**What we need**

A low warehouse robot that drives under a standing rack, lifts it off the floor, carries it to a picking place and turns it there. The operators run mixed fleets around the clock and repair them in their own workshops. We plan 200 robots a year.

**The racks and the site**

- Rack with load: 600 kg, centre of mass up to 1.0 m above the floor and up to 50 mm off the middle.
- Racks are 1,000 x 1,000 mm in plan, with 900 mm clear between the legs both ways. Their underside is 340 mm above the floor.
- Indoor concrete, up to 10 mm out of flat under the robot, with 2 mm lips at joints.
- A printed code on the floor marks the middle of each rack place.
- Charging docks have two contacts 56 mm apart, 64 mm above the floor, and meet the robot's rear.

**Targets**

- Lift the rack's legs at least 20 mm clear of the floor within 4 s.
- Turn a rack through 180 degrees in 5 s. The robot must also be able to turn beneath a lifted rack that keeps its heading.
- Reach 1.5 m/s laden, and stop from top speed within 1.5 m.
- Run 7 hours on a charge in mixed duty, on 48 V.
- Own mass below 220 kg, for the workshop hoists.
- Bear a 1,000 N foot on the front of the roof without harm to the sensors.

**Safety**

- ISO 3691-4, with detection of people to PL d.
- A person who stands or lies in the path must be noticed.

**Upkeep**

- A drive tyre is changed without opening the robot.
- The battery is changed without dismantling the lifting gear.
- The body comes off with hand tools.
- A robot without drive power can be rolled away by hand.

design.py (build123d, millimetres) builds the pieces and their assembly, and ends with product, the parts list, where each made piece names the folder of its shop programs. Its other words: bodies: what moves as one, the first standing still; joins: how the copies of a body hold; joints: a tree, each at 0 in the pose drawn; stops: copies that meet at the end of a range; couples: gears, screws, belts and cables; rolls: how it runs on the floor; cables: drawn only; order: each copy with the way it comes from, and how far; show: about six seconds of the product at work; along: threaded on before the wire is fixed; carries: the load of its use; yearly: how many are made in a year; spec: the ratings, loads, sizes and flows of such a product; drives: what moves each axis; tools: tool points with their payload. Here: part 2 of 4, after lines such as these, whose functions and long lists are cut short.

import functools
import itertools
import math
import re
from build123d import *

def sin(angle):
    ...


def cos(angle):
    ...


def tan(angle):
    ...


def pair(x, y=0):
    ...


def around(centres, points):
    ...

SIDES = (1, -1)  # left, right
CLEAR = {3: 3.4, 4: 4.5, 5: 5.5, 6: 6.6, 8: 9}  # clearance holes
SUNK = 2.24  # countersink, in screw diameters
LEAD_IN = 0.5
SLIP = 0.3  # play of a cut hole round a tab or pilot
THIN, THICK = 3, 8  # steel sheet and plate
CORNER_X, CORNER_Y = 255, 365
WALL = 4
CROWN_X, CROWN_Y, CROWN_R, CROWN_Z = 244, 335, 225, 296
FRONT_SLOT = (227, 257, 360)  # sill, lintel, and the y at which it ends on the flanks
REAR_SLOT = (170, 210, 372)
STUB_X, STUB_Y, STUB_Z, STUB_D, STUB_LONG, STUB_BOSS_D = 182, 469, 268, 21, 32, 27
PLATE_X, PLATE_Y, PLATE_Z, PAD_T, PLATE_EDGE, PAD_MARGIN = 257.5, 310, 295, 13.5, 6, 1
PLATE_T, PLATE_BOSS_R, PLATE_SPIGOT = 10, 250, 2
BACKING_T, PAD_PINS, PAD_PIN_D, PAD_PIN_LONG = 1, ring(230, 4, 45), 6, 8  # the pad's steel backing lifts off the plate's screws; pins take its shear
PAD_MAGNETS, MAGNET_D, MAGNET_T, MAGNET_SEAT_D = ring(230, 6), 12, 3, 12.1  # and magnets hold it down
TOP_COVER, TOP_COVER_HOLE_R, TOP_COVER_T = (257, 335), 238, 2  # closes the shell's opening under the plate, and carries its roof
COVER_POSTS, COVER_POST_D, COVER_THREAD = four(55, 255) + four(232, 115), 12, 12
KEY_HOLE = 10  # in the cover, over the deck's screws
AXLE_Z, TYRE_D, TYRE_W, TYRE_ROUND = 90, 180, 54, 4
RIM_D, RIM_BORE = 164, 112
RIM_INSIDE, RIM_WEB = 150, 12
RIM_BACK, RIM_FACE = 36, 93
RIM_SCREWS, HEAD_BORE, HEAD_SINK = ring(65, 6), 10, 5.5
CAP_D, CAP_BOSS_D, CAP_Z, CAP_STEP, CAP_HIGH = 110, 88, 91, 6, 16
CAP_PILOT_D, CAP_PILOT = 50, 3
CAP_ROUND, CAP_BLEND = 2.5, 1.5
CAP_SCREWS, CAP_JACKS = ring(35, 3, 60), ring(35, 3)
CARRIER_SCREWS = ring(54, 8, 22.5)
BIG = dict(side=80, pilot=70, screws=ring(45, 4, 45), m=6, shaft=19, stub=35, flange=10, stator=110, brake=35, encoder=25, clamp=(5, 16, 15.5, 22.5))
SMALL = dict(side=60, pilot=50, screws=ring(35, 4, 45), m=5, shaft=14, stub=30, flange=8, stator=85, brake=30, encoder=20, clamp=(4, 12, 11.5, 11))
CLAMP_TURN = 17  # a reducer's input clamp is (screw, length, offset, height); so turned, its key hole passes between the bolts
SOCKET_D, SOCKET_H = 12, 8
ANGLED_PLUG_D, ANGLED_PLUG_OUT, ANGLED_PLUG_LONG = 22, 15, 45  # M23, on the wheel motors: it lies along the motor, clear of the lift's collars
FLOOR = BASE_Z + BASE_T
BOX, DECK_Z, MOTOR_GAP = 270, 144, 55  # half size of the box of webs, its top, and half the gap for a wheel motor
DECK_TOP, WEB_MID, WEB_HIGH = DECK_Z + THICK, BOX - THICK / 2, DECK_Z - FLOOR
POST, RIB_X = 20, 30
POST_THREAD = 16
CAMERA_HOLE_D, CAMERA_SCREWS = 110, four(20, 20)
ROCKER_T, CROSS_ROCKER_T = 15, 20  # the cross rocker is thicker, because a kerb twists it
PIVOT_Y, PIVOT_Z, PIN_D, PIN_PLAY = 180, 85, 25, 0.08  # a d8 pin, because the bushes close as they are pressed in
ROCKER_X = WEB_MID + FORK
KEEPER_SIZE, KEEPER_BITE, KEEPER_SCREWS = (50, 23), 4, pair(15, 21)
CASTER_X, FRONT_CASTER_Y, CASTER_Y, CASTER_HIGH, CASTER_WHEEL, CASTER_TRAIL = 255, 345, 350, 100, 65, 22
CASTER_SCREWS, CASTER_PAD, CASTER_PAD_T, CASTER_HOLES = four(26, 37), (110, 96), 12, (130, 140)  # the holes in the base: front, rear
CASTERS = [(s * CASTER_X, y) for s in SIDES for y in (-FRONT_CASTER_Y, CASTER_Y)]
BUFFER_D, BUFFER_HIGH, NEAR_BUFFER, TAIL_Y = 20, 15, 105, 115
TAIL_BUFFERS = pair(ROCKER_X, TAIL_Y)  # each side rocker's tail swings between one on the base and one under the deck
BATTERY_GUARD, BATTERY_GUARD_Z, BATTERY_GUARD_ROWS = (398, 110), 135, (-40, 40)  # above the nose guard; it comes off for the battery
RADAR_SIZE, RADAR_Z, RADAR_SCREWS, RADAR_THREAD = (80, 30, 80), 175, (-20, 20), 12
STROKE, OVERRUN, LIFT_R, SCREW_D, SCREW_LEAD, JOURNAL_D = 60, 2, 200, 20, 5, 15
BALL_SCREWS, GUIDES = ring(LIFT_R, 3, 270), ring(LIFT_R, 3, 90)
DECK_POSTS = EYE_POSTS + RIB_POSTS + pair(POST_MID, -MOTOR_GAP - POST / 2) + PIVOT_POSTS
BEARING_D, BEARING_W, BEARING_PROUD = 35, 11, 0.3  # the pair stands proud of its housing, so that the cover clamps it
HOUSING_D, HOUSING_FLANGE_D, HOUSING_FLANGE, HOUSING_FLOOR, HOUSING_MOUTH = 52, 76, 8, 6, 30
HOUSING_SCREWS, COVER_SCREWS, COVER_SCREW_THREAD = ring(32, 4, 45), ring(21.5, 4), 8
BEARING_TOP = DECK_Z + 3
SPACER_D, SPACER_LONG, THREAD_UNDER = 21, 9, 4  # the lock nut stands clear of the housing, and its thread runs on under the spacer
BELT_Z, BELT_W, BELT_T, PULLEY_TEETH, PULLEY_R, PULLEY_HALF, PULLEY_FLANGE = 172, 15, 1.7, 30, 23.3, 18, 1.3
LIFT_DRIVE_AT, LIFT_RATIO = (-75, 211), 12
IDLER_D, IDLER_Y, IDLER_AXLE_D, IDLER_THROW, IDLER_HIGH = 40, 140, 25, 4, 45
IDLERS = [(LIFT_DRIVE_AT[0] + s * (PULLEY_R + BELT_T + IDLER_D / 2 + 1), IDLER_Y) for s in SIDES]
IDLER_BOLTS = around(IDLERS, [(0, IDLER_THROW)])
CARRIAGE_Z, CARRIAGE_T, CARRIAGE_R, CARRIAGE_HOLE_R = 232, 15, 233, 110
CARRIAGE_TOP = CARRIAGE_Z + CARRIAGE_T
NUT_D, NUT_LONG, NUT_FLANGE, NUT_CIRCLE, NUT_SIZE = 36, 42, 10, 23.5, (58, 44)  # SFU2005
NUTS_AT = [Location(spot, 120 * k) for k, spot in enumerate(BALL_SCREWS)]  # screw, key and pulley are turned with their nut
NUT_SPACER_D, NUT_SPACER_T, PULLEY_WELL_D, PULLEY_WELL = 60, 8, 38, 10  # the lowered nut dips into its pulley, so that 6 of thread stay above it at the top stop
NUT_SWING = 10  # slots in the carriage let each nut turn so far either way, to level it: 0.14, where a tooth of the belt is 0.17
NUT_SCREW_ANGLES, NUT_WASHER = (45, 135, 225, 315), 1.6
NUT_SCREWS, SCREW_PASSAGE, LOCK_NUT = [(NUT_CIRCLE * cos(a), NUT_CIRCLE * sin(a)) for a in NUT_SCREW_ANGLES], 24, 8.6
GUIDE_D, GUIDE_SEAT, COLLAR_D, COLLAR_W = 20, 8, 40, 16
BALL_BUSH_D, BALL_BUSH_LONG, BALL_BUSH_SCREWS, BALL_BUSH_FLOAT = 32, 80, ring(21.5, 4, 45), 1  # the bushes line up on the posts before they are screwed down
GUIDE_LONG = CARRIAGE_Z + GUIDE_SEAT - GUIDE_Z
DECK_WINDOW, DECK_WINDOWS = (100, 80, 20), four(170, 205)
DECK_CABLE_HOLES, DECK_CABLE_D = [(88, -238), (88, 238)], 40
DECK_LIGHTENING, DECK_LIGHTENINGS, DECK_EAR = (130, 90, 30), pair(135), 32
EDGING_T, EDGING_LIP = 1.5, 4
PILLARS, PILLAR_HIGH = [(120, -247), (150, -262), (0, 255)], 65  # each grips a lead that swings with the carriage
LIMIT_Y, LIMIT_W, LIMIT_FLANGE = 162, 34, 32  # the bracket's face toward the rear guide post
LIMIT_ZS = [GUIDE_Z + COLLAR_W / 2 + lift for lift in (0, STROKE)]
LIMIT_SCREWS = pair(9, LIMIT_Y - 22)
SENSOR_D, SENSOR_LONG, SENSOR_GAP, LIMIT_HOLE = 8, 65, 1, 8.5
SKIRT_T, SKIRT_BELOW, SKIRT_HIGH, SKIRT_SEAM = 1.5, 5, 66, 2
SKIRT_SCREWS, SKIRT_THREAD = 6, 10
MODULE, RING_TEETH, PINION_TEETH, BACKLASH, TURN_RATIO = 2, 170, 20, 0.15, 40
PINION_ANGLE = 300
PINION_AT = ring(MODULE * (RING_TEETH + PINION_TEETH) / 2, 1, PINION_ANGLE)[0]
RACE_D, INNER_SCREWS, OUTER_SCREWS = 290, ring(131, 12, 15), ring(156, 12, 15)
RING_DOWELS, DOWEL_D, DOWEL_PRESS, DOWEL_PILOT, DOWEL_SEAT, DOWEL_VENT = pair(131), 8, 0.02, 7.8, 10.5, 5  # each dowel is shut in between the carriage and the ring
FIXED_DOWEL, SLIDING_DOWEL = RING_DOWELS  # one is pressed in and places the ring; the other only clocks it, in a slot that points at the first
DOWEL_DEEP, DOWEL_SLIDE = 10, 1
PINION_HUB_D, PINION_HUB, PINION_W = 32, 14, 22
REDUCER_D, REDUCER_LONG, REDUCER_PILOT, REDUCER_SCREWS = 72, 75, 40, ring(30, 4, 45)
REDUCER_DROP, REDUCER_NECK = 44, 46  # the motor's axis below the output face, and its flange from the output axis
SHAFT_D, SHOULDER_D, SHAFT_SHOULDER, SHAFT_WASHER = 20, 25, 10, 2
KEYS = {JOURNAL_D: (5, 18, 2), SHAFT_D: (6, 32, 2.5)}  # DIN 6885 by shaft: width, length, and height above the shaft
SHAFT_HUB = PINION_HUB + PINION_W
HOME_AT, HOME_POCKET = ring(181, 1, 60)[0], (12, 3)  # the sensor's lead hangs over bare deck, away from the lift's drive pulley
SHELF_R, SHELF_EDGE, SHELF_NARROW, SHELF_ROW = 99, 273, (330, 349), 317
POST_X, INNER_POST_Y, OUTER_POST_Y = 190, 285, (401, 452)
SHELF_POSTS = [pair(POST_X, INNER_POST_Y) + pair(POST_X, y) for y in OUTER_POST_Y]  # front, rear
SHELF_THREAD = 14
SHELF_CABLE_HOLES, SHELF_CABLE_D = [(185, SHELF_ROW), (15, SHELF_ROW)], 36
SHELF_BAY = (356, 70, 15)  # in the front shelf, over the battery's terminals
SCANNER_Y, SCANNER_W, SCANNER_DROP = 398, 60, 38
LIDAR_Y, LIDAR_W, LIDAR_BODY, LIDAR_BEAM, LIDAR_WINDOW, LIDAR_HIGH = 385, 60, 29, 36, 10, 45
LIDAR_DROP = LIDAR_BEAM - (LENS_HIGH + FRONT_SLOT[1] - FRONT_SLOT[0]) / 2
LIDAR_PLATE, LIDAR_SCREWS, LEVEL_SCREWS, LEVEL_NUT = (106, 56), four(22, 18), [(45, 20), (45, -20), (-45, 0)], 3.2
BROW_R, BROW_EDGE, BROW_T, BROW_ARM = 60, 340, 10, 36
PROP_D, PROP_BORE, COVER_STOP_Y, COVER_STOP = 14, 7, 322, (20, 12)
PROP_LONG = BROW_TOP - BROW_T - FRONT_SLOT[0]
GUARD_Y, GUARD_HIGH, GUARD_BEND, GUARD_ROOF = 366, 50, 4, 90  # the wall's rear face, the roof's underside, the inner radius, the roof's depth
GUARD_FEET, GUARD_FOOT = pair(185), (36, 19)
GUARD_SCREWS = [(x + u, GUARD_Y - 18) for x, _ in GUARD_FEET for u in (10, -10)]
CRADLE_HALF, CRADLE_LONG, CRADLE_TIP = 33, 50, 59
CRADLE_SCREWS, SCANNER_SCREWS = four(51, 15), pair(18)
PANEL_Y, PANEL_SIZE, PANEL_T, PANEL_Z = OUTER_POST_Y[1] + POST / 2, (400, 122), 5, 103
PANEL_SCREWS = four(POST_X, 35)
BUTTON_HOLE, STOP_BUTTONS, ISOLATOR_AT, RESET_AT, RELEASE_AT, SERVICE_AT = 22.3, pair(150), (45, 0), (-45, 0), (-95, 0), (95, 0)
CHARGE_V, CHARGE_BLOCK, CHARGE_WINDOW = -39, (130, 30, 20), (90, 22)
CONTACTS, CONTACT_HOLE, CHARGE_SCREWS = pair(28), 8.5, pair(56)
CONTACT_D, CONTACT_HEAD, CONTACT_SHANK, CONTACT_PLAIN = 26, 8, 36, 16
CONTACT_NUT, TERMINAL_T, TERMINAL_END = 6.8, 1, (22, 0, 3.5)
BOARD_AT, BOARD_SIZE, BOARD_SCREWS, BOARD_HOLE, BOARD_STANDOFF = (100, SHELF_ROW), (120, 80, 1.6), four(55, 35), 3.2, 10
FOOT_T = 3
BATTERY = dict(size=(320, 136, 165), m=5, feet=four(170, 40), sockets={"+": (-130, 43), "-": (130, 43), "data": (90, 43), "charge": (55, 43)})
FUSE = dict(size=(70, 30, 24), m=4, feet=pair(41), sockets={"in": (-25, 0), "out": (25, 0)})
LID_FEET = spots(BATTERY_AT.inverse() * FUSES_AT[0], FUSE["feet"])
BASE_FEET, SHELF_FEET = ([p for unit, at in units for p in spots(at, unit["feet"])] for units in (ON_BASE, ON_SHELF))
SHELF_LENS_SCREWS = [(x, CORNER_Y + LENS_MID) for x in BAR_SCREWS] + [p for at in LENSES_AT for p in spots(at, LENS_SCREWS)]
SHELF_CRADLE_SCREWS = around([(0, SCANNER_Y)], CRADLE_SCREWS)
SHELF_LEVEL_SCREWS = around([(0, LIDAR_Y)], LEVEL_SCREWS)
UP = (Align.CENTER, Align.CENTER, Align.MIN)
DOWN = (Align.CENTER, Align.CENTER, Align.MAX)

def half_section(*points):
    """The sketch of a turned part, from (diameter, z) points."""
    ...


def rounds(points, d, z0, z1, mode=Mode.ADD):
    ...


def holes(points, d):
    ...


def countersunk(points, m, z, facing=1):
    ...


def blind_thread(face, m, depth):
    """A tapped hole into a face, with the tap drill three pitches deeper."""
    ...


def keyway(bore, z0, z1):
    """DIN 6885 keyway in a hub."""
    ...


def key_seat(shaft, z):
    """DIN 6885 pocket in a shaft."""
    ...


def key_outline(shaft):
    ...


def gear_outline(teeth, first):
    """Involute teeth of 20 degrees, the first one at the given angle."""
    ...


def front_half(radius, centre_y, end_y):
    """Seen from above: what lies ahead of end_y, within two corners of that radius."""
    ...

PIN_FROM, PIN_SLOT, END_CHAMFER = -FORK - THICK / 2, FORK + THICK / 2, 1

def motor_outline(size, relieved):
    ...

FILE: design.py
def motor_sockets(size):
    """Where the power-and-brake lead and the encoder lead leave, and which way."""
    flank, power, brake = -size["side"] / 2, 15 - size["stator"], -size["stator"] - size["brake"]
    if size is BIG:
        return ((flank - ANGLED_PLUG_OUT, 0, power - ANGLED_PLUG_LONG), (0, 0, -1)), ((0, 0, brake - size["encoder"] - SOCKET_H), (0, 0, -1))
    return ((flank - SOCKET_H, 0, power), (-1, 0, 0)), ((flank - SOCKET_H, 0, brake - size["encoder"] / 2), (-1, 0, 0))


def motor_socket(at, way):
    with Locations(Plane(at, z_dir=way)):
        Cylinder(SOCKET_D / 2 + 1, SOCKET_H + 1, align=DOWN)


def angled_plug(at, _):
    x, _, end = at
    rounds([(x, 0)], ANGLED_PLUG_D, end, end + ANGLED_PLUG_LONG + ANGLED_PLUG_D / 2)
    with Locations((x, 0, end + ANGLED_PLUG_LONG)):
        Box(ANGLED_PLUG_OUT + 1, ANGLED_PLUG_D - 4, ANGLED_PLUG_D - 4, align=(Align.MIN, Align.CENTER, Align.CENTER))


def make_motor(size):
    with BuildPart() as motor:
        extrude(motor_outline(size, False), -size["flange"])
        extrude(motor_outline(size, True), -size["stator"])
        rounds([(0, 0)], size["pilot"] - 0.03, 0, 3)
        (angled_plug if size is BIG else motor_socket)(*motor_sockets(size)[0])
        rounds([(0, 0)], size["side"] / 2 + 1, 15 - size["stator"], -15, Mode.SUBTRACT)
        holes([(0, 0)], size["shaft"] + 0.1)
        holes(size["screws"], CLEAR[size["m"]])
    return motor.part


def make_rotor(size):
    with BuildPart() as rotor:
        rounds([(0, 0)], size["shaft"], -size["stator"] - size["brake"] - 8, size["stub"])
        chamfer(rotor.edges().filter_by(GeomType.CIRCLE), LEAD_IN)
        rounds([(0, 0)], size["side"] / 2, 16 - size["stator"], -16)
    return rotor.part


def make_brake(size):
    with BuildPart() as brake:
        extrude(Pos(0, 0, -size["stator"]) * motor_outline(size, True), -size["brake"])
        rounds([(0, 0)], size["shaft"] + 0.1, -size["stator"] - size["brake"], 0, Mode.SUBTRACT)
    return brake.part


def make_encoder(size):
    face = -size["stator"] - size["brake"]
    with BuildPart() as encoder:
        extrude(Pos(0, 0, face) * motor_outline(size, True), -size["encoder"])
        motor_socket(*motor_sockets(size)[1])
        rounds([(0, 0)], size["shaft"] + 4, face - 10, face, Mode.SUBTRACT)
    return encoder.part


def clamp_seat(size):
    """Where the head of the screw bears that shuts a reducer's input hub on the motor shaft."""
    m, _, offset, high = size["clamp"]
    return Rot(0, 0, CLAMP_TURN) * Location(Plane((offset, m, high), z_dir=(0, 1, 0)))


def clamp_slit(size):
    m, length, _, high = size["clamp"]
    with Locations(Rot(0, 0, CLAMP_TURN)):
        Box(size["side"], 1.5, high + 7, align=(Align.MIN, Align.CENTER, Align.MIN), mode=Mode.SUBTRACT)
    with Locations(clamp_seat(size)):
        rounds([(0, 0)], CLEAR[m], -m, 0, Mode.SUBTRACT)
        rounds([(0, 0)], m, -length - 3, -m, Mode.SUBTRACT)
    clamp_access(size)


def clamp_access(size):
    with Locations(clamp_seat(size)):
        Cylinder(size["clamp"][0], size["side"], align=UP, mode=Mode.SUBTRACT)


# Wheels

HUB_FLANGE = RIM_FACE - RIM_WEB


def make_hub_carrier():
    pilot = BIG["pilot"] - 0.03
    with BuildPart() as carrier:
        revolve(half_section((51, 7), (pilot - 1, 7), (pilot, 7.5), (pilot, ROCKER_T), (126, ROCKER_T), (126, 30), (96, 30), (96, 76), (24, 76), (24, 44), (51, 44)))
        clamp_access(BIG)
        rounds(CARRIER_SCREWS, 8, ROCKER_T, 30, Mode.SUBTRACT)
    return carrier.part


def make_hub_sun():
    with BuildPart() as sun:
        revolve(half_section((BIG["shaft"], 10), (50, 10), (50, 43), (23.8, 43), (23.8, 75.5), (0, 75.5), (0, 37), (BIG["shaft"], 37)))
        clamp_slit(BIG)
    return sun.part


def make_hub_housing():
    pilot = RIM_BORE - 0.04
    with BuildPart() as housing:
        revolve(half_section((96.2, 31), (120, 31), (120, 67), (146, 67), (146, HUB_FLANGE), (pilot, HUB_FLANGE), (pilot, CAP_Z - LEAD_IN), (pilot - 1, CAP_Z), (CAP_PILOT_D, CAP_Z), (CAP_PILOT_D, CAP_Z - 4), (0, CAP_Z - 4), (0, 76.5), (96.2, 76.5)))
        rounds(RIM_SCREWS, 5, 67, HUB_FLANGE, Mode.SUBTRACT)
        rounds(CAP_SCREWS, 5, CAP_Z - 12, CAP_Z, Mode.SUBTRACT)
    return housing.part


RIM_INNER = [(RIM_INSIDE + 1, RIM_BACK), (RIM_INSIDE, RIM_BACK + LEAD_IN), (RIM_INSIDE, HUB_FLANGE), (RIM_BORE + 1, HUB_FLANGE), (RIM_BORE, HUB_FLANGE + LEAD_IN), (RIM_BORE, RIM_FACE)]
RIM_OUTER = [(RIM_D - 1, RIM_FACE), (RIM_D, RIM_FACE - LEAD_IN), (RIM_D, RIM_BACK)]


def make_wheel_rim():
    with BuildPart() as rim:
        revolve(half_section(*RIM_INNER, *RIM_OUTER))
        with Locations([(x, y, RIM_FACE) for x, y in RIM_SCREWS]):
            CounterBoreHole(CLEAR[5] / 2, HEAD_BORE / 2, HEAD_SINK)
    return rim.part


def make_tyre():
    with BuildPart() as tyre:
        rounds([(0, 0)], TYRE_D, RIM_BACK, RIM_BACK + TYRE_W)
        fillet(tyre.edges().filter_by(GeomType.CIRCLE), TYRE_ROUND)
        Hole(RIM_D / 2, depth=2 * RIM_FACE)
    return tyre.part


CAP_SPIGOT_D = CAP_PILOT_D - 0.06
CAP_BACK = [(CAP_SPIGOT_D - 1, -CAP_PILOT), (CAP_SPIGOT_D, LEAD_IN - CAP_PILOT), (CAP_SPIGOT_D, 0), (CAP_D, 0)]
CAP_FRONT = [(CAP_BOSS_D, CAP_HIGH, CAP_ROUND), (CAP_BOSS_D, CAP_STEP, CAP_BLEND), (CAP_D, CAP_STEP, CAP_BLEND)]  # corners and their radii


def make_hub_cap():
    with BuildPart() as cap:
        revolve(half_section((0, -CAP_PILOT), *CAP_BACK, *[corner[:2] for corner in CAP_FRONT[::-1]], (0, CAP_HIGH)))
        for d, z, radius in CAP_FRONT:
            fillet(cap.edges().filter_by(GeomType.CIRCLE).filter_by(lambda e: abs(2 * e.radius - d) + abs(e.arc_center.Z - z) < 0.01), radius)
        with Locations([(x, y, CAP_HIGH) for x, y in CAP_SCREWS]):
            CounterBoreHole(CLEAR[5] / 2, HEAD_BORE / 2, HEAD_SINK)
        holes(CAP_JACKS, 4)  # tapped, to push the cap off
    return cap.part


# Lift


def make_lift_deck():
    with BuildPart() as deck:
        with BuildSketch():
            RectangleRounded(2 * BOX, 2 * BOX, 6)
            with Locations((0, TAIL_Y)):
                SlotCenterToCenter(2 * ROCKER_X, DECK_EAR)
            with Locations(DECK_WINDOWS):
                RectangleRounded(*DECK_WINDOW, mode=Mode.SUBTRACT)
            with Locations(DECK_LIGHTENINGS):
                RectangleRounded(*DECK_LIGHTENING, mode=Mode.SUBTRACT)
        extrude(amount=THICK)
        holes(DECK_POSTS, CLEAR[8])
        holes(DECK_CABLE_HOLES, DECK_CABLE_D)
        holes(BALL_SCREWS, HOUSING_D + SLIP)
        holes(GUIDES, BALL_BUSH_D + BALL_BUSH_FLOAT)
        holes([LIFT_DRIVE_AT], REDUCER_PILOT + SLIP)
        holes(IDLER_BOLTS, 8)
        holes(around(BALL_SCREWS, HOUSING_SCREWS) + TAIL_BUFFERS, 6)
        holes(around(GUIDES, BALL_BUSH_SCREWS) + PILLARS, 5)
        countersunk(around([LIFT_DRIVE_AT], REDUCER_SCREWS), 6, THICK)
        holes(COVER_POSTS, CLEAR[5])
        holes(CAMERA_SCREWS, CLEAR[4])
        holes(LIMIT_SCREWS, 3)
    return deck.part


def make_eye_bolt():
    with BuildPart() as eye:
        revolve(half_section((0, -20), (8, -20), (8, 0), (20, 0), (20, 3), (12, 7), (0, 7)))
        with Locations((0, 0, 19)):
            Torus(14, 4, rotation=(90, 90, 0))
    return eye.part


def make_edging(opening, deep):
    """Lines a cable's way through a plate whose face is z = 0. opening: a window's length, width and radius, or a diameter."""

    def band(grow):
        with BuildSketch(mode=Mode.PRIVATE) as outline:
            for by, mode in ((grow, Mode.ADD), (-EDGING_T, Mode.SUBTRACT)):
                if isinstance(opening, tuple):
                    RectangleRounded(opening[0] + 2 * by, opening[1] + 2 * by, opening[2] + by, mode=mode)
                else:
                    Circle(opening / 2 + by, mode=mode)
        return outline.sketch

    with BuildPart() as edging:
        extrude(band(0), -deep)
        extrude(band(EDGING_LIP), EDGING_T)
    return edging.part


def make_cable_pillar():
    with BuildPart() as pillar:
        rounds([(0, 0)], 5, -THICK, 0)
        Cone(5, 3, PILLAR_HIGH - 6, align=UP)
        with BuildSketch(Plane.YZ):
            with Locations((0, PILLAR_HIGH)):
                Circle(7.5)
                Circle(4.8, mode=Mode.SUBTRACT)
        extrude(amount=3.5, both=True)
    return pillar.part


# The housing hangs under the deck, whose underside is its z = 0.
HOUSING_TOP, HOUSING_SEAT = BEARING_TOP - DECK_Z - BEARING_PROUD, BEARING_TOP - DECK_Z - 2 * BEARING_W
HOUSING_END = HOUSING_SEAT - HOUSING_FLOOR
HOUSING_BELOW = [(HOUSING_D - 2, HOUSING_END), (HOUSING_D, HOUSING_END + 1), (HOUSING_D, -HOUSING_FLANGE), (HOUSING_FLANGE_D, -HOUSING_FLANGE)]
HOUSING_ABOVE = [(HOUSING_D - 1, HOUSING_TOP), (HOUSING_D, HOUSING_TOP - LEAD_IN), (HOUSING_D, 0), (HOUSING_FLANGE_D, 0)]
HOUSING_INSIDE = [(BEARING_D + 1, HOUSING_TOP), (BEARING_D, HOUSING_TOP - LEAD_IN), (BEARING_D, HOUSING_SEAT), (HOUSING_MOUTH, HOUSING_SEAT), (HOUSING_MOUTH, HOUSING_END)]


def make_bearing_housing():
    with BuildPart() as housing:
        revolve(half_section(*HOUSING_BELOW, *HOUSING_ABOVE[::-1], *HOUSING_INSIDE))
        holes(HOUSING_SCREWS, CLEAR[6])
        for x, y in COVER_SCREWS:
            blind_thread(Plane((x, y, HOUSING_TOP)), 3, COVER_SCREW_THREAD)
    return housing.part


def make_bearing_cover():
    with BuildPart() as cover:
        Cylinder((HOUSING_D - SLIP) / 2, THIN, align=UP)
        holes([(0, 0)], HOUSING_MOUTH - 1)
        holes(COVER_SCREWS, CLEAR[3])
    return cover.part


def make_bearing_ring(bore, outside):
    with BuildPart() as race:
        Cylinder(outside / 2, BEARING_W, align=UP)
        Hole(bore / 2)
        chamfer(race.edges().filter_by(GeomType.CIRCLE), 0.3)
    return race.part


SPACER_Z = BEARING_TOP - 2 * BEARING_W - SPACER_LONG
SCREW_FOOT, SCREW_SHOULDER, SCREW_TOP = SPACER_Z - 11, BELT_Z + PULLEY_HALF - PULLEY_WELL, PLATE_Z - OVERRUN
SCREW_KEY_Z = SCREW_SHOULDER - 12


def make_ball_screw():
    tracks = [p for z in range(SCREW_SHOULDER + 3, SCREW_TOP - 4, SCREW_LEAD) for p in ((SCREW_D, z), (SCREW_D - 2.5, z + 1.5), (SCREW_D, z + 3))]
    with BuildPart() as screw:
        revolve(half_section((0, SCREW_FOOT), (JOURNAL_D - 1, SCREW_FOOT), (JOURNAL_D, SCREW_FOOT + LEAD_IN), (JOURNAL_D, SCREW_SHOULDER), (SCREW_D, SCREW_SHOULDER), *tracks,
                             (SCREW_D, SCREW_TOP - 1), (SCREW_D - 2, SCREW_TOP), (0, SCREW_TOP)))
        key_seat(JOURNAL_D, SCREW_KEY_Z)
        with BuildSketch(Plane.XY.offset(SCREW_TOP)):
            RegularPolygon(4, 6, major_radius=False)  # a hex key holds it against the lock nut
        extrude(amount=-8, mode=Mode.SUBTRACT)
    return screw.part


def make_ball_nut():
    """The carriage rests on its tapped flange, over a spacer; it finds its place on the screw and is levelled before its bolts are tightened."""
    with BuildPart() as nut:
        with BuildSketch():
            Circle(NUT_SIZE[0] / 2)
            Rectangle(*NUT_SIZE, mode=Mode.INTERSECT)
        extrude(amount=-NUT_FLANGE)
        rounds([(0, 0)], NUT_D, -NUT_LONG, 0)
        holes([(0, 0)], SCREW_D + 0.1)
        holes(NUT_SCREWS, 6)
    return nut.part


def make_nut_spacer():
    with BuildPart() as spacer:
        Cylinder(NUT_SPACER_D / 2, NUT_SPACER_T, align=UP)
        holes([(0, 0)], SCREW_PASSAGE)
        holes(NUT_SCREWS, CLEAR[6])
    return spacer.part


def make_lock_nut():
    with BuildPart() as nut:
        revolve(half_section((JOURNAL_D, 0), (20, 0), (20, 3), (24, 3), (24, LOCK_NUT - 1), (21, LOCK_NUT), (JOURNAL_D, LOCK_NUT)))
        with PolarLocations(12, 4):
            Box(3.6, 4, LOCK_NUT, align=UP, mode=Mode.SUBTRACT)
    return nut.part


def make_pulley(bore, foot, well=0):
    """HTD 5M for two belts, with z = 0 between them."""
    with BuildPart() as pulley:
        with BuildSketch():
            Circle(PULLEY_R)
            with PolarLocations(PULLEY_R - 0.6, PULLEY_TEETH):
                Circle(1.55, mode=Mode.SUBTRACT)
        extrude(amount=PULLEY_HALF, both=True)
        for z in (-PULLEY_HALF, -PULLEY_FLANGE / 2, PULLEY_HALF - PULLEY_FLANGE):
            rounds([(0, 0)], 2 * PULLEY_R + 7, z, z + PULLEY_FLANGE)
        rounds([(0, 0)], SPACER_D, foot, 0)
        holes([(0, 0)], bore)
        keyway(bore, foot, PULLEY_HALF)
        if well:
            rounds([(0, 0)], PULLEY_WELL_D, PULLEY_HALF - well, PULLEY_HALF, Mode.SUBTRACT)
    return pulley.part


def belt_run(inside):
    """The belt's toothed side or its back, anticlockwise: a wheel that touches the back has a negative radius."""
    out = 0 if inside else BELT_T
    pulleys = [(Vector(p), PULLEY_R + out) for p in (*BALL_SCREWS, LIFT_DRIVE_AT)]
    idlers = [(Vector(p), out - BELT_T - IDLER_D / 2) for p in IDLERS]
    wheels = [pulleys[0], pulleys[1], idlers[0], pulleys[3], idlers[1], pulleys[2]]
    with BuildSketch(mode=Mode.PRIVATE) as run:
        with BuildLine():
            spans = []
            for (a, ra), (b, rb) in zip(wheels, wheels[1:] + wheels[:1]):
                normal = (b - a).normalized().rotate(Axis.Z, -math.degrees(math.acos((ra - rb) / (b - a).length)))
                spans.append(Line(a + normal * ra, b + normal * rb))
            for before, after in zip(spans, spans[1:] + spans[:1]):
                TangentArc(before @ 1, after @ 0, tangent=before % 1)
        make_face()
    return run.sketch


def make_belt():
    with BuildPart() as belt:
        extrude(belt_run(False) - belt_run(True), BELT_W / 2, both=True)
    return belt.part


def make_idler_stud():
    """An eccentric: a spanner on its hexagon tensions the belts, and its bolt clamps it to the deck."""
    low, high = (BELT_Z - DECK_TOP + s * (PULLEY_HALF + 0.3) for s in (-1, 1))
    with BuildPart() as stud:
        revolve(half_section((0, 0), (30, 0), (30, low), (IDLER_AXLE_D, low), (IDLER_AXLE_D, high), (0, high)))
        with BuildSketch(Plane.XY.offset(high)):
            RegularPolygon(13.5, 6, major_radius=False)
        extrude(amount=IDLER_HIGH - high)
        holes([(0, IDLER_THROW)], 8.4)
    return stud.part


def make_idler_roller():
    with BuildPart() as roller:
        Cylinder(IDLER_D / 2, 2 * PULLEY_HALF)
        Hole(IDLER_AXLE_D / 2 + 0.05)
    return roller.part


def make_ball_bush():
    """LMF20L."""
    with BuildPart() as bush:
        revolve(half_section((GUIDE_D + 0.04, 0), (54, 0), (54, THICK), (BALL_BUSH_D, THICK), (BALL_BUSH_D, BALL_BUSH_LONG - 1), (BALL_BUSH_D - 2, BALL_BUSH_LONG), (GUIDE_D + 0.04, BALL_BUSH_LONG)))
        holes(BALL_BUSH_SCREWS, CLEAR[5])
        rounds(BALL_BUSH_SCREWS, 9, 0, 5.1, Mode.SUBTRACT)
    return bush.part


def make_guide_post():
    with BuildPart() as post:
        Cylinder(GUIDE_D / 2, GUIDE_LONG, align=UP)
        chamfer(post.edges().filter_by(GeomType.CIRCLE), END_CHAMFER)
        blind_thread(Plane.XY.offset(GUIDE_LONG), 8, POST_THREAD)
    return post.part


def make_collar():
    """Its clamp screw comes with it and is not drawn"""
    with BuildPart() as collar:
        Cylinder(COLLAR_D / 2, COLLAR_W, align=UP)
        Hole(GUIDE_D / 2)
        Box(COLLAR_D / 2, 1.6, COLLAR_W, align=(Align.MIN, Align.CENTER, Align.MIN), mode=Mode.SUBTRACT)
    return collar.part


SEAT_PLAY = 0.03
SKIRT_ANGLES = [360 * (k + 0.5) / SKIRT_SCREWS + 15 for k in range(SKIRT_SCREWS)]


def radial(radius, angle, z):
    return Plane((radius * cos(angle), radius * sin(angle), z), z_dir=(cos(angle), sin(angle), 0))


def nut_slot(angle):
    """For one of a ball nut's screws, about the nut's axis."""
    with BuildSketch(mode=Mode.PRIVATE) as slot:
        with BuildLine(mode=Mode.PRIVATE):
            arc = CenterArc((0, 0), NUT_CIRCLE, angle - NUT_SWING, 2 * NUT_SWING)
        SlotArc(arc, CLEAR[6])
    return slot.sketch


def make_carriage():
    with BuildPart() as carriage:
        Cylinder(CARRIAGE_R, CARRIAGE_T, align=UP)
        Hole(CARRIAGE_HOLE_R)
        holes([PINION_AT], REDUCER_PILOT)
        rounds(GUIDES, GUIDE_D + SEAT_PLAY, 0, GUIDE_SEAT, Mode.SUBTRACT)
        chamfer(carriage.edges().filter_by(GeomType.CIRCLE).group_by(Axis.Z)[0].filter_by(lambda e: e.radius < REDUCER_PILOT), LEAD_IN)
        holes(BALL_SCREWS, SCREW_PASSAGE)
        holes(GUIDES, CLEAR[8])
        with BuildSketch():
            with Locations(NUTS_AT):
                add([nut_slot(angle) for angle in NUT_SCREW_ANGLES])
        extrude(amount=CARRIAGE_T, mode=Mode.SUBTRACT)
        holes(around([PINION_AT], REDUCER_SCREWS), CLEAR[6])
        holes(INNER_SCREWS, 8)
        holes(RING_DOWELS, DOWEL_VENT)
        rounds([FIXED_DOWEL], DOWEL_D - DOWEL_PRESS, CARRIAGE_T - DOWEL_SEAT, CARRIAGE_T, Mode.SUBTRACT)
        with Locations((*FIXED_DOWEL, CARRIAGE_T - DOWEL_SEAT)):
            Cone(0, DOWEL_PILOT / 2, DOWEL_PILOT / 2 / tan(59), align=DOWN, mode=Mode.SUBTRACT)  # the drill's point
        with BuildSketch(Plane.XY.offset(CARRIAGE_T)):
            with Locations(SLIDING_DOWEL):
                SlotCenterToCenter(DOWEL_SLIDE, DOWEL_D + SEAT_PLAY)
        extrude(amount=-DOWEL_DEEP, mode=Mode.SUBTRACT)
        holes([HOME_AT], SENSOR_D)
        for angle in SKIRT_ANGLES:
            blind_thread(radial(CARRIAGE_R, angle, CARRIAGE_T / 2), 4, SKIRT_THREAD)
    return carriage.part


def make_guard_skirt():
    with BuildPart() as skirt:
        revolve(half_section(*[(2 * (CARRIAGE_R + t), z) for t, z in ((0, 0), (SKIRT_T, 0), (SKIRT_T, SKIRT_HIGH), (0, SKIRT_HIGH))]))
        with Locations((CARRIAGE_R, 0, 0)):
            Box(10, SKIRT_SEAM, SKIRT_HIGH, align=UP, mode=Mode.SUBTRACT)  # open seam: the screws draw it onto the carriage
        with Locations([radial(CARRIAGE_R, angle, SKIRT_BELOW + CARRIAGE_T / 2) for angle in SKIRT_ANGLES]):
            Cylinder(CLEAR[4] / 2, 10, mode=Mode.SUBTRACT)
    return skirt.part


def make_top_cover():
    with BuildPart() as cover:
        with BuildSketch():
            Ellipse(*TOP_COVER)
            Circle(TOP_COVER_HOLE_R, mode=Mode.SUBTRACT)
        extrude(amount=TOP_COVER_T)
        holes(COVER_POSTS, CLEAR[5])
        holes(DECK_POSTS, KEY_HOLE)
    return cover.part


COVER_POST = CROWN_Z - WALL - TOP_COVER_T - DECK_TOP

def make_cover_post():
    with BuildPart() as post:
        Cylinder(COVER_POST_D / 2, COVER_POST, align=UP)
        blind_thread(Plane.XY.offset(COVER_POST), 5, COVER_THREAD)
        blind_thread(Plane.YX, 5, COVER_THREAD)
    return post.part


LIMIT_DROP = DECK_Z - LIMIT_ZS[0] + 14


def make_limit_bracket():
    """Hangs from z = 0, with its face at y = 0."""
    with BuildPart() as bracket:
        with BuildSketch(Plane.YZ) as section:
            Polygon((0, 0), (-LIMIT_FLANGE, 0), (-LIMIT_FLANGE, -THIN), (-THIN, -THIN), (-THIN, -LIMIT_DROP), (0, -LIMIT_DROP), align=None)
            fillet(section.vertices().sort_by_distance((-THIN, -THIN, 0))[0], THIN)
            fillet(section.vertices().sort_by_distance((0, 0, 0))[0], 2 * THIN)
        extrude(amount=LIMIT_W / 2, both=True)
        holes([(x, y - LIMIT_Y) for x, y in LIMIT_SCREWS], CLEAR[3])
        with Locations([Plane.XZ.location * Pos(0, z - DECK_Z) for z in LIMIT_ZS]):
            Cylinder(LIMIT_HOLE / 2, 3 * THIN, mode=Mode.SUBTRACT)
    return bracket.part


def make_sensor():
    with BuildPart() as sensor:
        Cylinder(SENSOR_D / 2, SENSOR_LONG, align=DOWN)
    return sensor.part


# Right-angle reducers of lift and turntable: the output face is z = 0, the motor lies toward +x

REDUCER_INPUT = Location(Plane((REDUCER_NECK, 0, -REDUCER_DROP), x_dir=(0, 1, 0), z_dir=(-1, 0, 0)))
SHAFT_END = SHAFT_SHOULDER + SHAFT_HUB - LEAD_IN


def make_reducer_housing():
    with BuildPart() as housing:
        rounds([(0, 0)], REDUCER_D, -REDUCER_LONG, 0)
        rounds([(0, 0)], REDUCER_PILOT - 0.03, 0, 3)
        with BuildSketch(Plane(REDUCER_INPUT)):
            RectangleRounded(SMALL["side"], SMALL["side"], 5)
        extrude(amount=REDUCER_NECK - 12)
        rounds([(0, 0)], 20.1, 8 - REDUCER_LONG, 3, Mode.SUBTRACT)
        rounds([(0, 0)], SHOULDER_D + 0.1, -20, 3, Mode.SUBTRACT)
        rounds(REDUCER_SCREWS, 6, -14, 0, Mode.SUBTRACT)
        with Locations(REDUCER_INPUT):
            rounds([(0, 0)], SMALL["pilot"], 0, 4, Mode.SUBTRACT)
            rounds([(0, 0)], 28.2, 0, REDUCER_NECK - 9, Mode.SUBTRACT)
            rounds([(0, 0)], 39, 0, 19, Mode.SUBTRACT)
            rounds(SMALL["screws"], SMALL["m"], 0, 12, Mode.SUBTRACT)
            clamp_access(SMALL)
    return housing.part


def make_reducer_input():
    with BuildPart() as hub:
        revolve(half_section((SMALL["shaft"], 5), (38, 5), (38, 18), (28, 18), (28, 28), (14, REDUCER_NECK - 10.5), (0, REDUCER_NECK - 10.5), (0, SMALL["stub"] + 1), (SMALL["shaft"], SMALL["stub"] + 1)))
        clamp_slit(SMALL)
    return hub.part


def make_reducer_output():
    with BuildPart() as shaft:
        revolve(half_section((0, 8.5 - REDUCER_LONG), (20, 8.5 - REDUCER_LONG), (20, -19.5), (SHOULDER_D, -19.5), (SHOULDER_D, SHAFT_SHOULDER), (SHAFT_D - 0.02, SHAFT_SHOULDER),
                             (SHAFT_D - 0.02, SHAFT_END - LEAD_IN), (SHAFT_D - 1, SHAFT_END), (8, SHAFT_END), (8, SHAFT_END - 19), (0, SHAFT_END - 19)))
        key_seat(SHAFT_D, SHAFT_SHOULDER + SHAFT_HUB / 2)
    return shaft.part


def make_key(shaft):
    wide, _, proud = KEYS[shaft]
    with BuildPart() as key:
        extrude(Plane.YZ.offset(shaft / 2 + proud) * key_outline(shaft), -wide)
    return key.part


# Turntable

RING_HIGH = PLATE_Z - CARRIAGE_TOP - THICK


def make_pinion():
    with BuildPart() as pinion:
        extrude(Pos(0, 0, PINION_HUB) * gear_outline(PINION_TEETH, 0), PINION_W, dir=(0, 0, 1))
        rounds([(0, 0)], PINION_HUB_D, 0, PINION_HUB)
        holes([(0, 0)], SHAFT_D)
        chamfer(pinion.edges().filter_by(GeomType.CIRCLE).group_by(Axis.Z)[0], LEAD_IN)
        keyway(SHAFT_D, 0, SHAFT_HUB)
    return pinion.part


def make_inner_ring():
    race = RACE_D - 0.4
    with BuildPart() as inner:
        revolve(half_section((238, 0), (race, 0), (race, 20), (race - 8, 24), (race, 28), (race, RING_HIGH), (238, RING_HIGH)))
        with Locations([(x, y, RING_HIGH) for x, y in INNER_SCREWS]):
            CounterBoreHole(CLEAR[8] / 2, 7, 9)
        rounds(RING_DOWELS, DOWEL_D + SEAT_PLAY, 0, 12, Mode.SUBTRACT)
    return inner.part


def make_outer_ring():
    with BuildPart() as outer:
        revolve(half_section((RACE_D, 0), (332, 0), (332, RING_HIGH), (RACE_D, RING_HIGH), (RACE_D, 20), (RACE_D - 8, 16), (RACE_D, 12)))
        rounds(OUTER_SCREWS, 8, RING_HIGH - 16, RING_HIGH, Mode.SUBTRACT)
        teeth = Face(gear_outline(RING_TEETH, PINION_ANGLE + 180 / RING_TEETH).outer_wire(), [Wire.make_circle(164)])
        extrude(Pos(0, 0, 2) * teeth, PINION_W - 2, dir=(0, 0, 1), clean=False)
    return outer.part


SPIGOT_D = RACE_D - 0.1


def make_load_plate():
    with BuildPart() as plate:
        with BuildSketch(Plane.XY.offset(PLATE_T)):
            Ellipse(PLATE_X, PLATE_Y)
        extrude(amount=-PLATE_EDGE)
        revolve(half_section((0, -PLATE_SPIGOT), (SPIGOT_D - 1, -PLATE_SPIGOT), (SPIGOT_D, LEAD_IN - PLATE_SPIGOT), (SPIGOT_D, 0), (2 * PLATE_BOSS_R, 0), (2 * PLATE_BOSS_R, PLATE_T), (0, PLATE_T)))
        countersunk(OUTER_SCREWS, 8, PLATE_T)
        holes(PAD_PINS, CLEAR[PAD_PIN_D])
        rounds(PAD_MAGNETS, MAGNET_SEAT_D, PLATE_T - MAGNET_T, PLATE_T, Mode.SUBTRACT)
        with Locations([(x, y, PLATE_T - MAGNET_T) for x, y in PAD_MAGNETS]):
            Cone(0, MAGNET_SEAT_D / 2, MAGNET_SEAT_D / 2 / tan(59), align=DOWN, mode=Mode.SUBTRACT)  # the drill's point
        rounds([HOME_AT], HOME_POCKET[0], 0, HOME_POCKET[1], Mode.SUBTRACT)  # the home sensor's mark
    return plate.part


def pad_outline():
    with BuildSketch(mode=Mode.PRIVATE) as outline:
        Ellipse(PLATE_X - PAD_MARGIN, PLATE_Y - PAD_MARGIN)
    return outline.sketch


def make_grip_pad():
    """A 12 and a 1.5 sheet, bonded together and to the backing, with which they lift off the plate."""
    with BuildPart() as pad:
        extrude(pad_outline(), PAD_T)
    return pad.part


def make_pad_backing():
    with BuildPart() as backing:
        extrude(pad_outline(), BACKING_T)
        holes(PAD_PINS, PAD_PIN_D)
    return backing.part


def make_pad_pin():
    """A self-clinching stud; its flush head is pressed into the sheet and is not drawn"""
    with BuildPart() as pin:
        Cylinder(PAD_PIN_D / 2, PAD_PIN_LONG, align=UP)
        chamfer(pin.edges().group_by(Axis.Z)[-1], PAD_PIN_D / 10)
    return pin.part


def make_magnet():
    with BuildPart() as magnet:
        Cylinder(MAGNET_D / 2, MAGNET_T, align=UP)
    return magnet.part


# Shelves: both are drawn at the rear, with their top at z = 0


def shelf_outline(scanner_y, scanner_w):
    with BuildSketch(mode=Mode.PRIVATE) as outline:
        RectangleRounded(2 * (CORNER_X + SHELF_R), 2 * (CORNER_Y + SHELF_R), SHELF_R)
        split(bisect_by=Plane.XZ.offset(-SHELF_EDGE), keep=Keep.BOTTOM)
        with Locations(pair(SHELF_NARROW[0] + 30, SHELF_NARROW[1])):
            RectangleRounded(60, 200, 6, align=(Align.CENTER, Align.MAX), mode=Mode.SUBTRACT)
        with Locations((0, scanner_y)):
            RectangleRounded(scanner_w + 3, scanner_w + 3, 4, mode=Mode.SUBTRACT)
    return outline.sketch


def make_front_shelf():
    wide, deep, radius = SHELF_BAY
    with BuildPart() as shelf:
        with BuildSketch():
            add(shelf_outline(LIDAR_Y, LIDAR_W))
            with Locations((0, SHELF_EDGE)):
                RectangleRounded(wide, 2 * deep, radius, mode=Mode.SUBTRACT)
        extrude(amount=-THIN)
        holes(SHELF_POSTS[0], CLEAR[6])
        holes(SHELF_LEVEL_SCREWS, CLEAR[4])
        holes(SHELF_LENS_SCREWS, CLEAR[3])
    return shelf.part


def make_brow_plate():
    with BuildPart() as brow:
        with BuildSketch() as outline:
            add(front_half(BROW_R, CORNER_Y, BROW_EDGE), rotation=180)
            for x, y in pair(POST_X, SHELF_EDGE) + [(0, COVER_STOP_Y - COVER_STOP[0] / 2 - 2)]:
                with Locations((x, y)):
                    Rectangle(BROW_ARM, BROW_EDGE - y, align=(Align.CENTER, Align.MIN))
            fillet(outline.vertices().filter_by(lambda v: v.Y < BROW_EDGE + 1), 8)
        extrude(amount=-BROW_T)
        countersunk(SHELF_POSTS[0], 6, 0)
    return brow.part


def make_brow_prop():
    with BuildPart() as prop:
        Cylinder(PROP_D / 2, PROP_LONG, align=UP)
        Hole(PROP_BORE / 2)
    return prop.part


def make_cover_stop():
    d, high = COVER_STOP
    with BuildPart() as stop:
        Cone(0.42 * d, d / 2, high, align=DOWN)
    return stop.part


def make_lidar_plate():
    with BuildPart() as plate:
        with BuildSketch():
            RectangleRounded(*LIDAR_PLATE, 4)
        extrude(amount=-THIN)
        holes(LEVEL_SCREWS, CLEAR[4])
        holes(LIDAR_SCREWS, CLEAR[3])
    return plate.part


LIDAR_SOCKET = (0, -LIDAR_W / 2 - SOCKET_H, 22)


def make_lidar():
    """The waist of its head is the window."""
    sill, lintel = (LIDAR_BEAM + s * LIDAR_WINDOW / 2 for s in (-1, 1))
    with BuildPart() as lidar:
        with BuildSketch():
            RectangleRounded(LIDAR_W, LIDAR_W, 5)
        extrude(amount=LIDAR_BODY)
        revolve(half_section((0, LIDAR_BODY), (54, LIDAR_BODY), (54, sill), (51, sill), (49, lintel), (52, lintel), (50, LIDAR_HIGH), (0, LIDAR_HIGH)))
        with Locations(Plane(LIDAR_SOCKET, z_dir=(0, 1, 0))):
            Cylinder(SOCKET_D / 2, SOCKET_H, align=UP)
        rounds(LIDAR_SCREWS, 3, 0, 7, Mode.SUBTRACT)
    return lidar.part


STANDOFF_D = 4.2


def make_rear_shelf():
    with BuildPart() as shelf:
        extrude(shelf_outline(SCANNER_Y, SCANNER_W), -THIN)
        holes(SHELF_POSTS[1], CLEAR[6])
        holes(SHELF_CRADLE_SCREWS, CLEAR[3])
        holes(SHELF_CABLE_HOLES, SHELF_CABLE_D)
        holes(SHELF_FEET + GUARD_SCREWS, 3)
        holes(around([BOARD_AT], BOARD_SCREWS), STANDOFF_D)
    return shelf.part


GUARD_HALF, GUARD_ROOF_HALF = CORNER_X + SHELF_R, CORNER_X + GUARD_ROOF + 5
GUARD_WALL = (THIN + GUARD_BEND, GUARD_HIGH - GUARD_BEND)  # the heights between its two bends


def guard_roof():
    with BuildSketch(mode=Mode.PRIVATE) as roof:
        RectangleRounded(2 * GUARD_ROOF_HALF, 4 * GUARD_ROOF, GUARD_ROOF)
        with Locations((0, GUARD_ROOF)):
            Rectangle(4 * GUARD_ROOF_HALF, 4 * GUARD_ROOF, align=(Align.CENTER, Align.MAX), mode=Mode.SUBTRACT)
    return Pos(0, -GUARD_ROOF) * roof.sketch


def make_slot_guard():
    """Walls the rear slot off from the belt and the electrics."""
    low, high = GUARD_WALL
    toe, eave = GUARD_Y - THIN - GUARD_BEND, GUARD_Y + GUARD_BEND
    with BuildPart() as guard:
        with Locations((0, GUARD_Y - THIN / 2, low)):
            Box(2 * GUARD_HALF, THIN, high - low, align=UP)
        with BuildSketch(Plane.XY.offset(high)):
            with Locations((0, GUARD_Y - THIN / 2)):
                Rectangle(2 * GUARD_ROOF_HALF, THIN)
        revolve(axis=Axis((0, eave, high), (-1, 0, 0)), revolution_arc=90)
        extrude(Pos(0, eave, GUARD_HIGH) * guard_roof(), THIN, dir=(0, 0, 1))
        with BuildSketch(Plane.XY.offset(low)):
            with Locations([(x, GUARD_Y - THIN / 2) for x, _ in GUARD_FEET]):
                Rectangle(GUARD_FOOT[0], THIN)
        revolve(axis=Axis((0, toe, low), (-1, 0, 0)), revolution_arc=90)
        with Locations([(x, toe) for x, _ in GUARD_FEET]):
            Box(*GUARD_FOOT, THIN, align=(Align.CENTER, Align.MAX, Align.MIN))
        rounds(GUARD_SCREWS, CLEAR[3], 0, THIN, Mode.SUBTRACT)
    return guard.part


FRONT_POST, REAR_POST = (slot[0] - THIN - FLOOR for slot in (FRONT_SLOT, REAR_SLOT))
POST_PANEL_HOLES = sorted({PANEL_Z + v - FLOOR for _, v in PANEL_SCREWS})
POST_GUARD_HOLES = [BATTERY_GUARD_Z + v - FLOOR for v in BATTERY_GUARD_ROWS]
POST_RADAR_HOLES = [Plane((-POST / 2, 0, RADAR_Z + v - FLOOR), z_dir=(-1, 0, 0)) for v in RADAR_SCREWS]


def make_shelf_post(length, cross_holes=()):
    with BuildPart() as post:
        Box(POST, POST, length, align=UP)
        blind_thread(Plane.XY.offset(length), 6, SHELF_THREAD)
        blind_thread(Plane.YX, 6, SHELF_THREAD)
        for z in cross_holes:
            with Locations(Plane.XZ.location * Pos(0, z)):
                Hole(5 / 2)
    return post.part


def make_front_post():
    return make_shelf_post(FRONT_POST)


def make_nose_post():
    """Carries the battery guard on its front and a radar on its outer side."""
    with BuildPart() as post:
        add(make_shelf_post(FRONT_POST, POST_GUARD_HOLES))
        with Locations(POST_RADAR_HOLES):
            CounterSinkHole(CLEAR[5] / 2, SUNK * 5 / 2, counter_sink_angle=90)
    return post.part


def make_rear_post():
    return make_shelf_post(REAR_POST, POST_PANEL_HOLES)


CRADLE_DEEP = SCANNER_DROP - THIN


def make_scanner_cradle():
    """The scanner stands on z = 0."""
    with BuildPart() as cradle:
        with BuildSketch(Plane.XZ) as section:
            half = [(CRADLE_HALF, 0), (CRADLE_HALF, CRADLE_DEEP), (CRADLE_TIP, CRADLE_DEEP), (CRADLE_TIP, CRADLE_DEEP - THIN), (CRADLE_HALF + THIN, CRADLE_DEEP - THIN), (CRADLE_HALF + THIN, -THIN)]
            Polygon(half[::-1] + [(-x, z) for x, z in half], align=None)
            for k, radius in ((0, THIN), (4, THIN), (1, 2 * THIN), (5, 2 * THIN)):
                fillet([section.vertices().sort_by_distance((x, z, 0))[0] for x, z in pair(*half[k])], radius)
        extrude(amount=CRADLE_LONG / 2, both=True)
        holes(CRADLE_SCREWS, 3)
        holes(SCANNER_SCREWS, CLEAR[4])
    return cradle.part


SCANNER_SOCKETS = [(x, -SCANNER_W / 2 - SOCKET_H, 17) for x in (15, -15)]


def make_scanner():
    """Its beam lies 63 above the foot."""
    with BuildPart() as scanner:
        with BuildSketch():
            RectangleRounded(SCANNER_W, SCANNER_W, 5)
        extrude(amount=52)
        revolve(half_section((0, 52), (52, 52), (46, 80), (42, 85), (0, 85)))
        with Locations([Plane(at, z_dir=(0, 1, 0)) for at in SCANNER_SOCKETS]):
            Cylinder(SOCKET_D / 2, SOCKET_H, align=UP)
        rounds(SCANNER_SCREWS, 4, 0, 8, Mode.SUBTRACT)
    return scanner.part


CAMERA_SOCKET = (0, -28 - SOCKET_H, -22)


def make_camera():
    with BuildPart() as camera:
        with BuildSketch():
            RectangleRounded(56, 56, 5)
        extrude(amount=-40)
        revolve(half_section((0, -40), (68, -40), (68, -52), (40, -52), (34, -46), (22, -46), (22, -54), (0, -54)))  # ring light and lens
        with Locations(Plane(CAMERA_SOCKET, z_dir=(0, 1, 0))):
            Cylinder(SOCKET_D / 2, SOCKET_H, align=UP)
        rounds(CAMERA_SCREWS, 4, -10, 0, Mode.SUBTRACT)
    return camera.part


def make_rear_panel():
    with BuildPart() as panel:
        with BuildSketch():
            RectangleRounded(*PANEL_SIZE, 4)
            with Locations((0, CHARGE_V)):
                RectangleRounded(*CHARGE_WINDOW, 8, mode=Mode.SUBTRACT)
        extrude(amount=PANEL_T)
        holes(PANEL_SCREWS, CLEAR[5])
        holes(STOP_BUTTONS + [ISOLATOR_AT, RESET_AT, RELEASE_AT, SERVICE_AT], BUTTON_HOLE)
        holes(around([(0, CHARGE_V)], CHARGE_SCREWS), 5)
    return panel.part


def make_charge_block():
    with BuildPart() as block:
        Box(*CHARGE_BLOCK, align=UP)
        holes(CONTACTS, CONTACT_HOLE)
        holes(CHARGE_SCREWS, CLEAR[5])
    return block.part


CONTACT_SECTION = [(0, -CONTACT_SHANK), (6, -CONTACT_SHANK), (8, 1 - CONTACT_SHANK), (8, 0), (CONTACT_D, 0), (CONTACT_D, CONTACT_HEAD - 2), (CONTACT_D - 4, CONTACT_HEAD), (0, CONTACT_HEAD)]


def make_charge_contact():
    with BuildPart() as contact:
        revolve(half_section(*CONTACT_SECTION))
    return contact.part


def make_ring_terminal():
    end, _, axis = TERMINAL_END
    with BuildPart() as terminal:
        with BuildSketch():
            Circle(7.5)
            Rectangle(end - 2, 5, align=(Align.MIN, Align.CENTER))
            Circle(4.2, mode=Mode.SUBTRACT)
        extrude(amount=TERMINAL_T)
        with Locations(Plane(TERMINAL_END, z_dir=(1, 0, 0))):
            Cylinder(axis - 0.2, 11, align=DOWN)
    return terminal.part


BUTTON_LONG = 36


def make_button(head):
    """For a 22 mm panel hole."""
    with BuildPart() as button:
        revolve(half_section((0, -BUTTON_LONG), (20, -BUTTON_LONG), (20, -16), (22, -16), (22, 0), (30, 0), (30, 6), (20, 6), (20, 12), (head, 12), (head, 19), (head - 8, 24), (0, 25)))
    return button.part


def make_panel_barrel(key):
    """For a 22 mm panel hole: a switch with its key, or a capped socket."""
    with BuildPart() as barrel:
        revolve(half_section((0, -BUTTON_LONG), (20, -BUTTON_LONG), (20, -16), (22, -16), (22, 0), (30, 0), (30, 6), (26, 8), (0, 8)))
        if key:
            with Locations((0, 0, 8)):
                Box(3, 16, 10, align=UP)
    return barrel.part


ISOLATOR_STUDS = [(x, 0, -PANEL_T - 38) for x in (10, -10)]


def make_isolator():
    with BuildPart() as isolator:
        with BuildSketch(Plane.XY.offset(-PANEL_T)):
            RectangleRounded(44, 44, 6)
        extrude(amount=-30)
        rounds([(0, 0)], 22, -PANEL_T, 10)
        with Locations((0, 0, 10)):
            Box(6, 20, 16, align=UP)
        rounds([at[:2] for at in ISOLATOR_STUDS], SOCKET_D, ISOLATOR_STUDS[0][2], -PANEL_T - 30)
    return isolator.part


def make_unit(unit):
    """A cased electric unit on a flat foot."""
    length, width, high = unit["size"]
    with BuildPart() as case:
        with BuildSketch():
            RectangleRounded(2 * (unit["feet"][0][0] + unit["m"] + 2), width, 4)
        extrude(amount=FOOT_T)
        with BuildSketch():
            RectangleRounded(length, width, 4)
        extrude(amount=high)
        chamfer(case.edges().group_by(Axis.Z)[-1], 1.5)
        rounds(unit["sockets"].values(), SOCKET_D, high, high + SOCKET_H)
        holes(unit["feet"], CLEAR[unit["m"]])
    return case.part


def make_battery():
    """Its lid has two inserts for the main fuse."""
    high = BATTERY["size"][2]
    with BuildPart() as battery:
        add(make_unit(BATTERY))
        rounds(LID_FEET, FUSE["m"], high - 8, high, Mode.SUBTRACT)
    return battery.part


def make_io_board():
    with BuildPart() as board:
        Box(*BOARD_SIZE, align=UP)
        holes(BOARD_SCREWS, BOARD_HOLE)
    return board.part


# Fasteners: every machine screw has a thread-locking patch

HEX_KEY = {3: 2.5, 4: 3, 5: 4, 6: 5, 8: 6}
SMALL_HEX_KEY = {3: 2, 4: 2.5, 5: 3, 6: 4, 8: 5}


@functools.cache
def make_screw(standard, m, length):
    if standard == "ISO4017":
        return make_bolt(m, length, *{8: (13, 5.3)}[m])
    if standard == "ISO4762":
        d, top = {3: 5.5, 4: 7, 5: 8.5, 6: 10, 8: 13}[m], m
        head, socket = [(m, 0), (d, 0), (d, 0.9 * m), (d - 0.2 * m, m)], HEX_KEY[m]
    elif standard == "ISO7380":
        d, top = {3: 5.7, 4: 7.6, 5: 9.5, 6: 10.5, 8: 14}[m], 0.55 * m
        head, socket = [(m, 0), (d, 0), (d, 0.15 * top), (0.8 * d, 0.65 * top), (0.5 * d, top)], SMALL_HEX_KEY[m]
    elif standard == "ISO10642":
        top = 0
        head, socket = [(m, -(SUNK - 1) * m / 2), (SUNK * m, 0)], SMALL_HEX_KEY[m]
    else:
        d, top = {2.2: (4.2, 1.8), 2.9: (5.5, 2.4)}[m]
        head, socket = [(m, 0), (d, 0), (d, 0.58 * top), (0.66 * d, top)], 0.7 * m
    with BuildPart() as screw:
        revolve(half_section((0, -length), (0.8 * m, -length), (m, 0.1 * m - length), *head, (0, top)))
        with BuildSketch(Plane.XY.offset(top)):
            RegularPolygon(socket / 2, 6, major_radius=False)
        extrude(amount=-0.4 * m, mode=Mode.SUBTRACT)
    return screw.part


def make_bolt(m, length, flats, high):
    with BuildPart() as bolt:
        revolve(half_section((0, -length), (0.8 * m, -length), (m, 0.1 * m - length), (m, 0), (0, 0)))
        with BuildSketch():
            RegularPolygon(flats / 2, 6, major_radius=False)
        extrude(amount=high)
    return bolt.part


def make_nut(m, flats, high):
    with BuildPart() as nut:
        with BuildSketch():
            RegularPolygon(flats / 2, 6, major_radius=False)
            Circle(m / 2, mode=Mode.SUBTRACT)
        extrude(amount=high)
    return nut.part


def make_ring(bore, outside, high):
    with BuildPart() as washer:
        Cylinder(outside / 2, high, align=UP)
        Hole(bore / 2)
    return washer.part


def make_dowel():
    with BuildPart() as dowel:
        Cylinder(DOWEL_D / 2, 20, align=UP)
        chamfer(dowel.edges().filter_by(GeomType.CIRCLE), 0.8)
    return dowel.part


# Where things stand

FLIP = Rot(180, 0, 0)


def at(points, z, on=Location(), flip=False):
    return [on * Pos(x, y, z) * (FLIP if flip else Location()) for x, y in points]


def upright(origin, normal):
    """A plate that stands, with its y up."""
    return Location(Plane(origin, x_dir=Vector(0, 0, 1).cross(Vector(normal)), z_dir=normal))


def on_each(frames, points, z, flip=False):
    return [place for frame in frames for place in at(points, z, frame, flip)]


PIVOTS = [upright((s * ROCKER_X, -PIVOT_Y, PIVOT_Z), (s, 0, 0)) for s in SIDES] + [upright((0, CASTER_Y, PIVOT_Z), (0, 1, 0))]
CROSS_WEBS = [upright((0, s * WEB_MID, FLOOR), (0, 1, 0)) for s in (-1, 1)]
AXLES = [Location(Plane((s * (ROCKER_X - ROCKER_T / 2), 0, AXLE_Z), x_dir=(0, 1, 0), z_dir=(s, 0, 0))) for s in SIDES]
CASTERS_AT = at(CASTERS, CASTER_HIGH)  # left front, left rear, right front, right rear
REDUCERS = [Location((*LIFT_DRIVE_AT, DECK_Z), 270), Location((*PINION_AT, CARRIAGE_Z))]  # lift, turn
AXIS_MOTORS = [place * REDUCER_INPUT for place in REDUCERS]
AXIS_STATORS = [AXIS_MOTORS[0] * Rot(0, 0, 180), AXIS_MOTORS[1]]  # the lift motor's sockets face the middle
OUTPUTS = [REDUCERS[0], REDUCERS[1] * Rot(0, 0, PINION_ANGLE - 180)]
SHELVES = [Location((0, 0, FRONT_SLOT[0]), 180), Location((0, 0, REAR_SLOT[0]))]
SCANNER = SHELVES[1] * Pos(0, SCANNER_Y, -SCANNER_DROP)
LIDAR = SHELVES[0] * Pos(0, LIDAR_Y, -LIDAR_DROP)
BROW = SHELVES[0] * Pos(0, 0, PROP_LONG + BROW_T)
NOSE_POSTS = [Location((s * POST_X, -OUTER_POST_Y[0], FLOOR), 180 * k) for k, s in enumerate(SIDES)]
RADARS = at(pair(POST_X + POST / 2 + RADAR_SIZE[0] / 2, -OUTER_POST_Y[0]), RADAR_Z)
BATTERY_GUARD_AT = upright((0, -OUTER_POST_Y[0] - POST / 2, BATTERY_GUARD_Z), (0, -1, 0))
PANEL = upright((0, PANEL_Y, PANEL_Z), (0, 1, 0))
CHARGE = PANEL * Pos(0, CHARGE_V, PANEL_T)
TERMINALS = [place * Rot(0, 0, 180 * k) for k, place in enumerate(at(CONTACTS, -CONTACT_NUT, CHARGE, flip=True))]
ANTENNAS = [upright((s * STUB_X, STUB_Y, STUB_Z), (0, 1, 0)) for s in SIDES]
LIMIT_REACH = GUIDES[0][1] - COLLAR_D / 2 - SENSOR_GAP - LIMIT_Y
LIMITS = [upright((0, LIMIT_Y, z), (0, 1, 0)) for z in LIMIT_ZS]
SENSORS = on_each(LIMITS, [(0, 0)], LIMIT_REACH) + at([HOME_AT], PLATE_Z - SENSOR_GAP)
BOARD = Location((*BOARD_AT, REAR_SLOT[0] - THIN + BOARD_STANDOFF))
CENTRE = [(0, 0)]
NUT_FACES = on_each(NUTS_AT, CENTRE, CARRIAGE_Z - NUT_SPACER_T)
PANEL_KNOBS = at(STOP_BUTTONS + [RESET_AT, RELEASE_AT, SERVICE_AT], PANEL_T, PANEL)

SCREWS = {
    "Keeper screw": ("ISO7380", 6, 10, on_each(PIVOTS, KEEPER_SCREWS, PIN_SLOT + THIN)),
    "Caster screw": ("ISO4762", 8, 16, on_each(CASTERS_AT, CASTER_SCREWS, -4, flip=True)),
    "Carrier screw": ("ISO4762", 8, 25, on_each(AXLES, CARRIER_SCREWS, 0, flip=True)),
    "Wheel motor screw": ("ISO4762", 6, 20, on_each(AXLES, BIG["screws"], -BIG["flange"], flip=True)),
    "Hub clamp screw": ("ISO4762", *BIG["clamp"][:2], [place * clamp_seat(BIG) for place in AXLES]),
    "Input clamp screw": ("ISO4762", *SMALL["clamp"][:2], [place * clamp_seat(SMALL) for place in AXIS_MOTORS]),
    "Rim screw": ("ISO4762", 5, 16, on_each(AXLES, RIM_SCREWS, RIM_FACE - HEAD_SINK)),
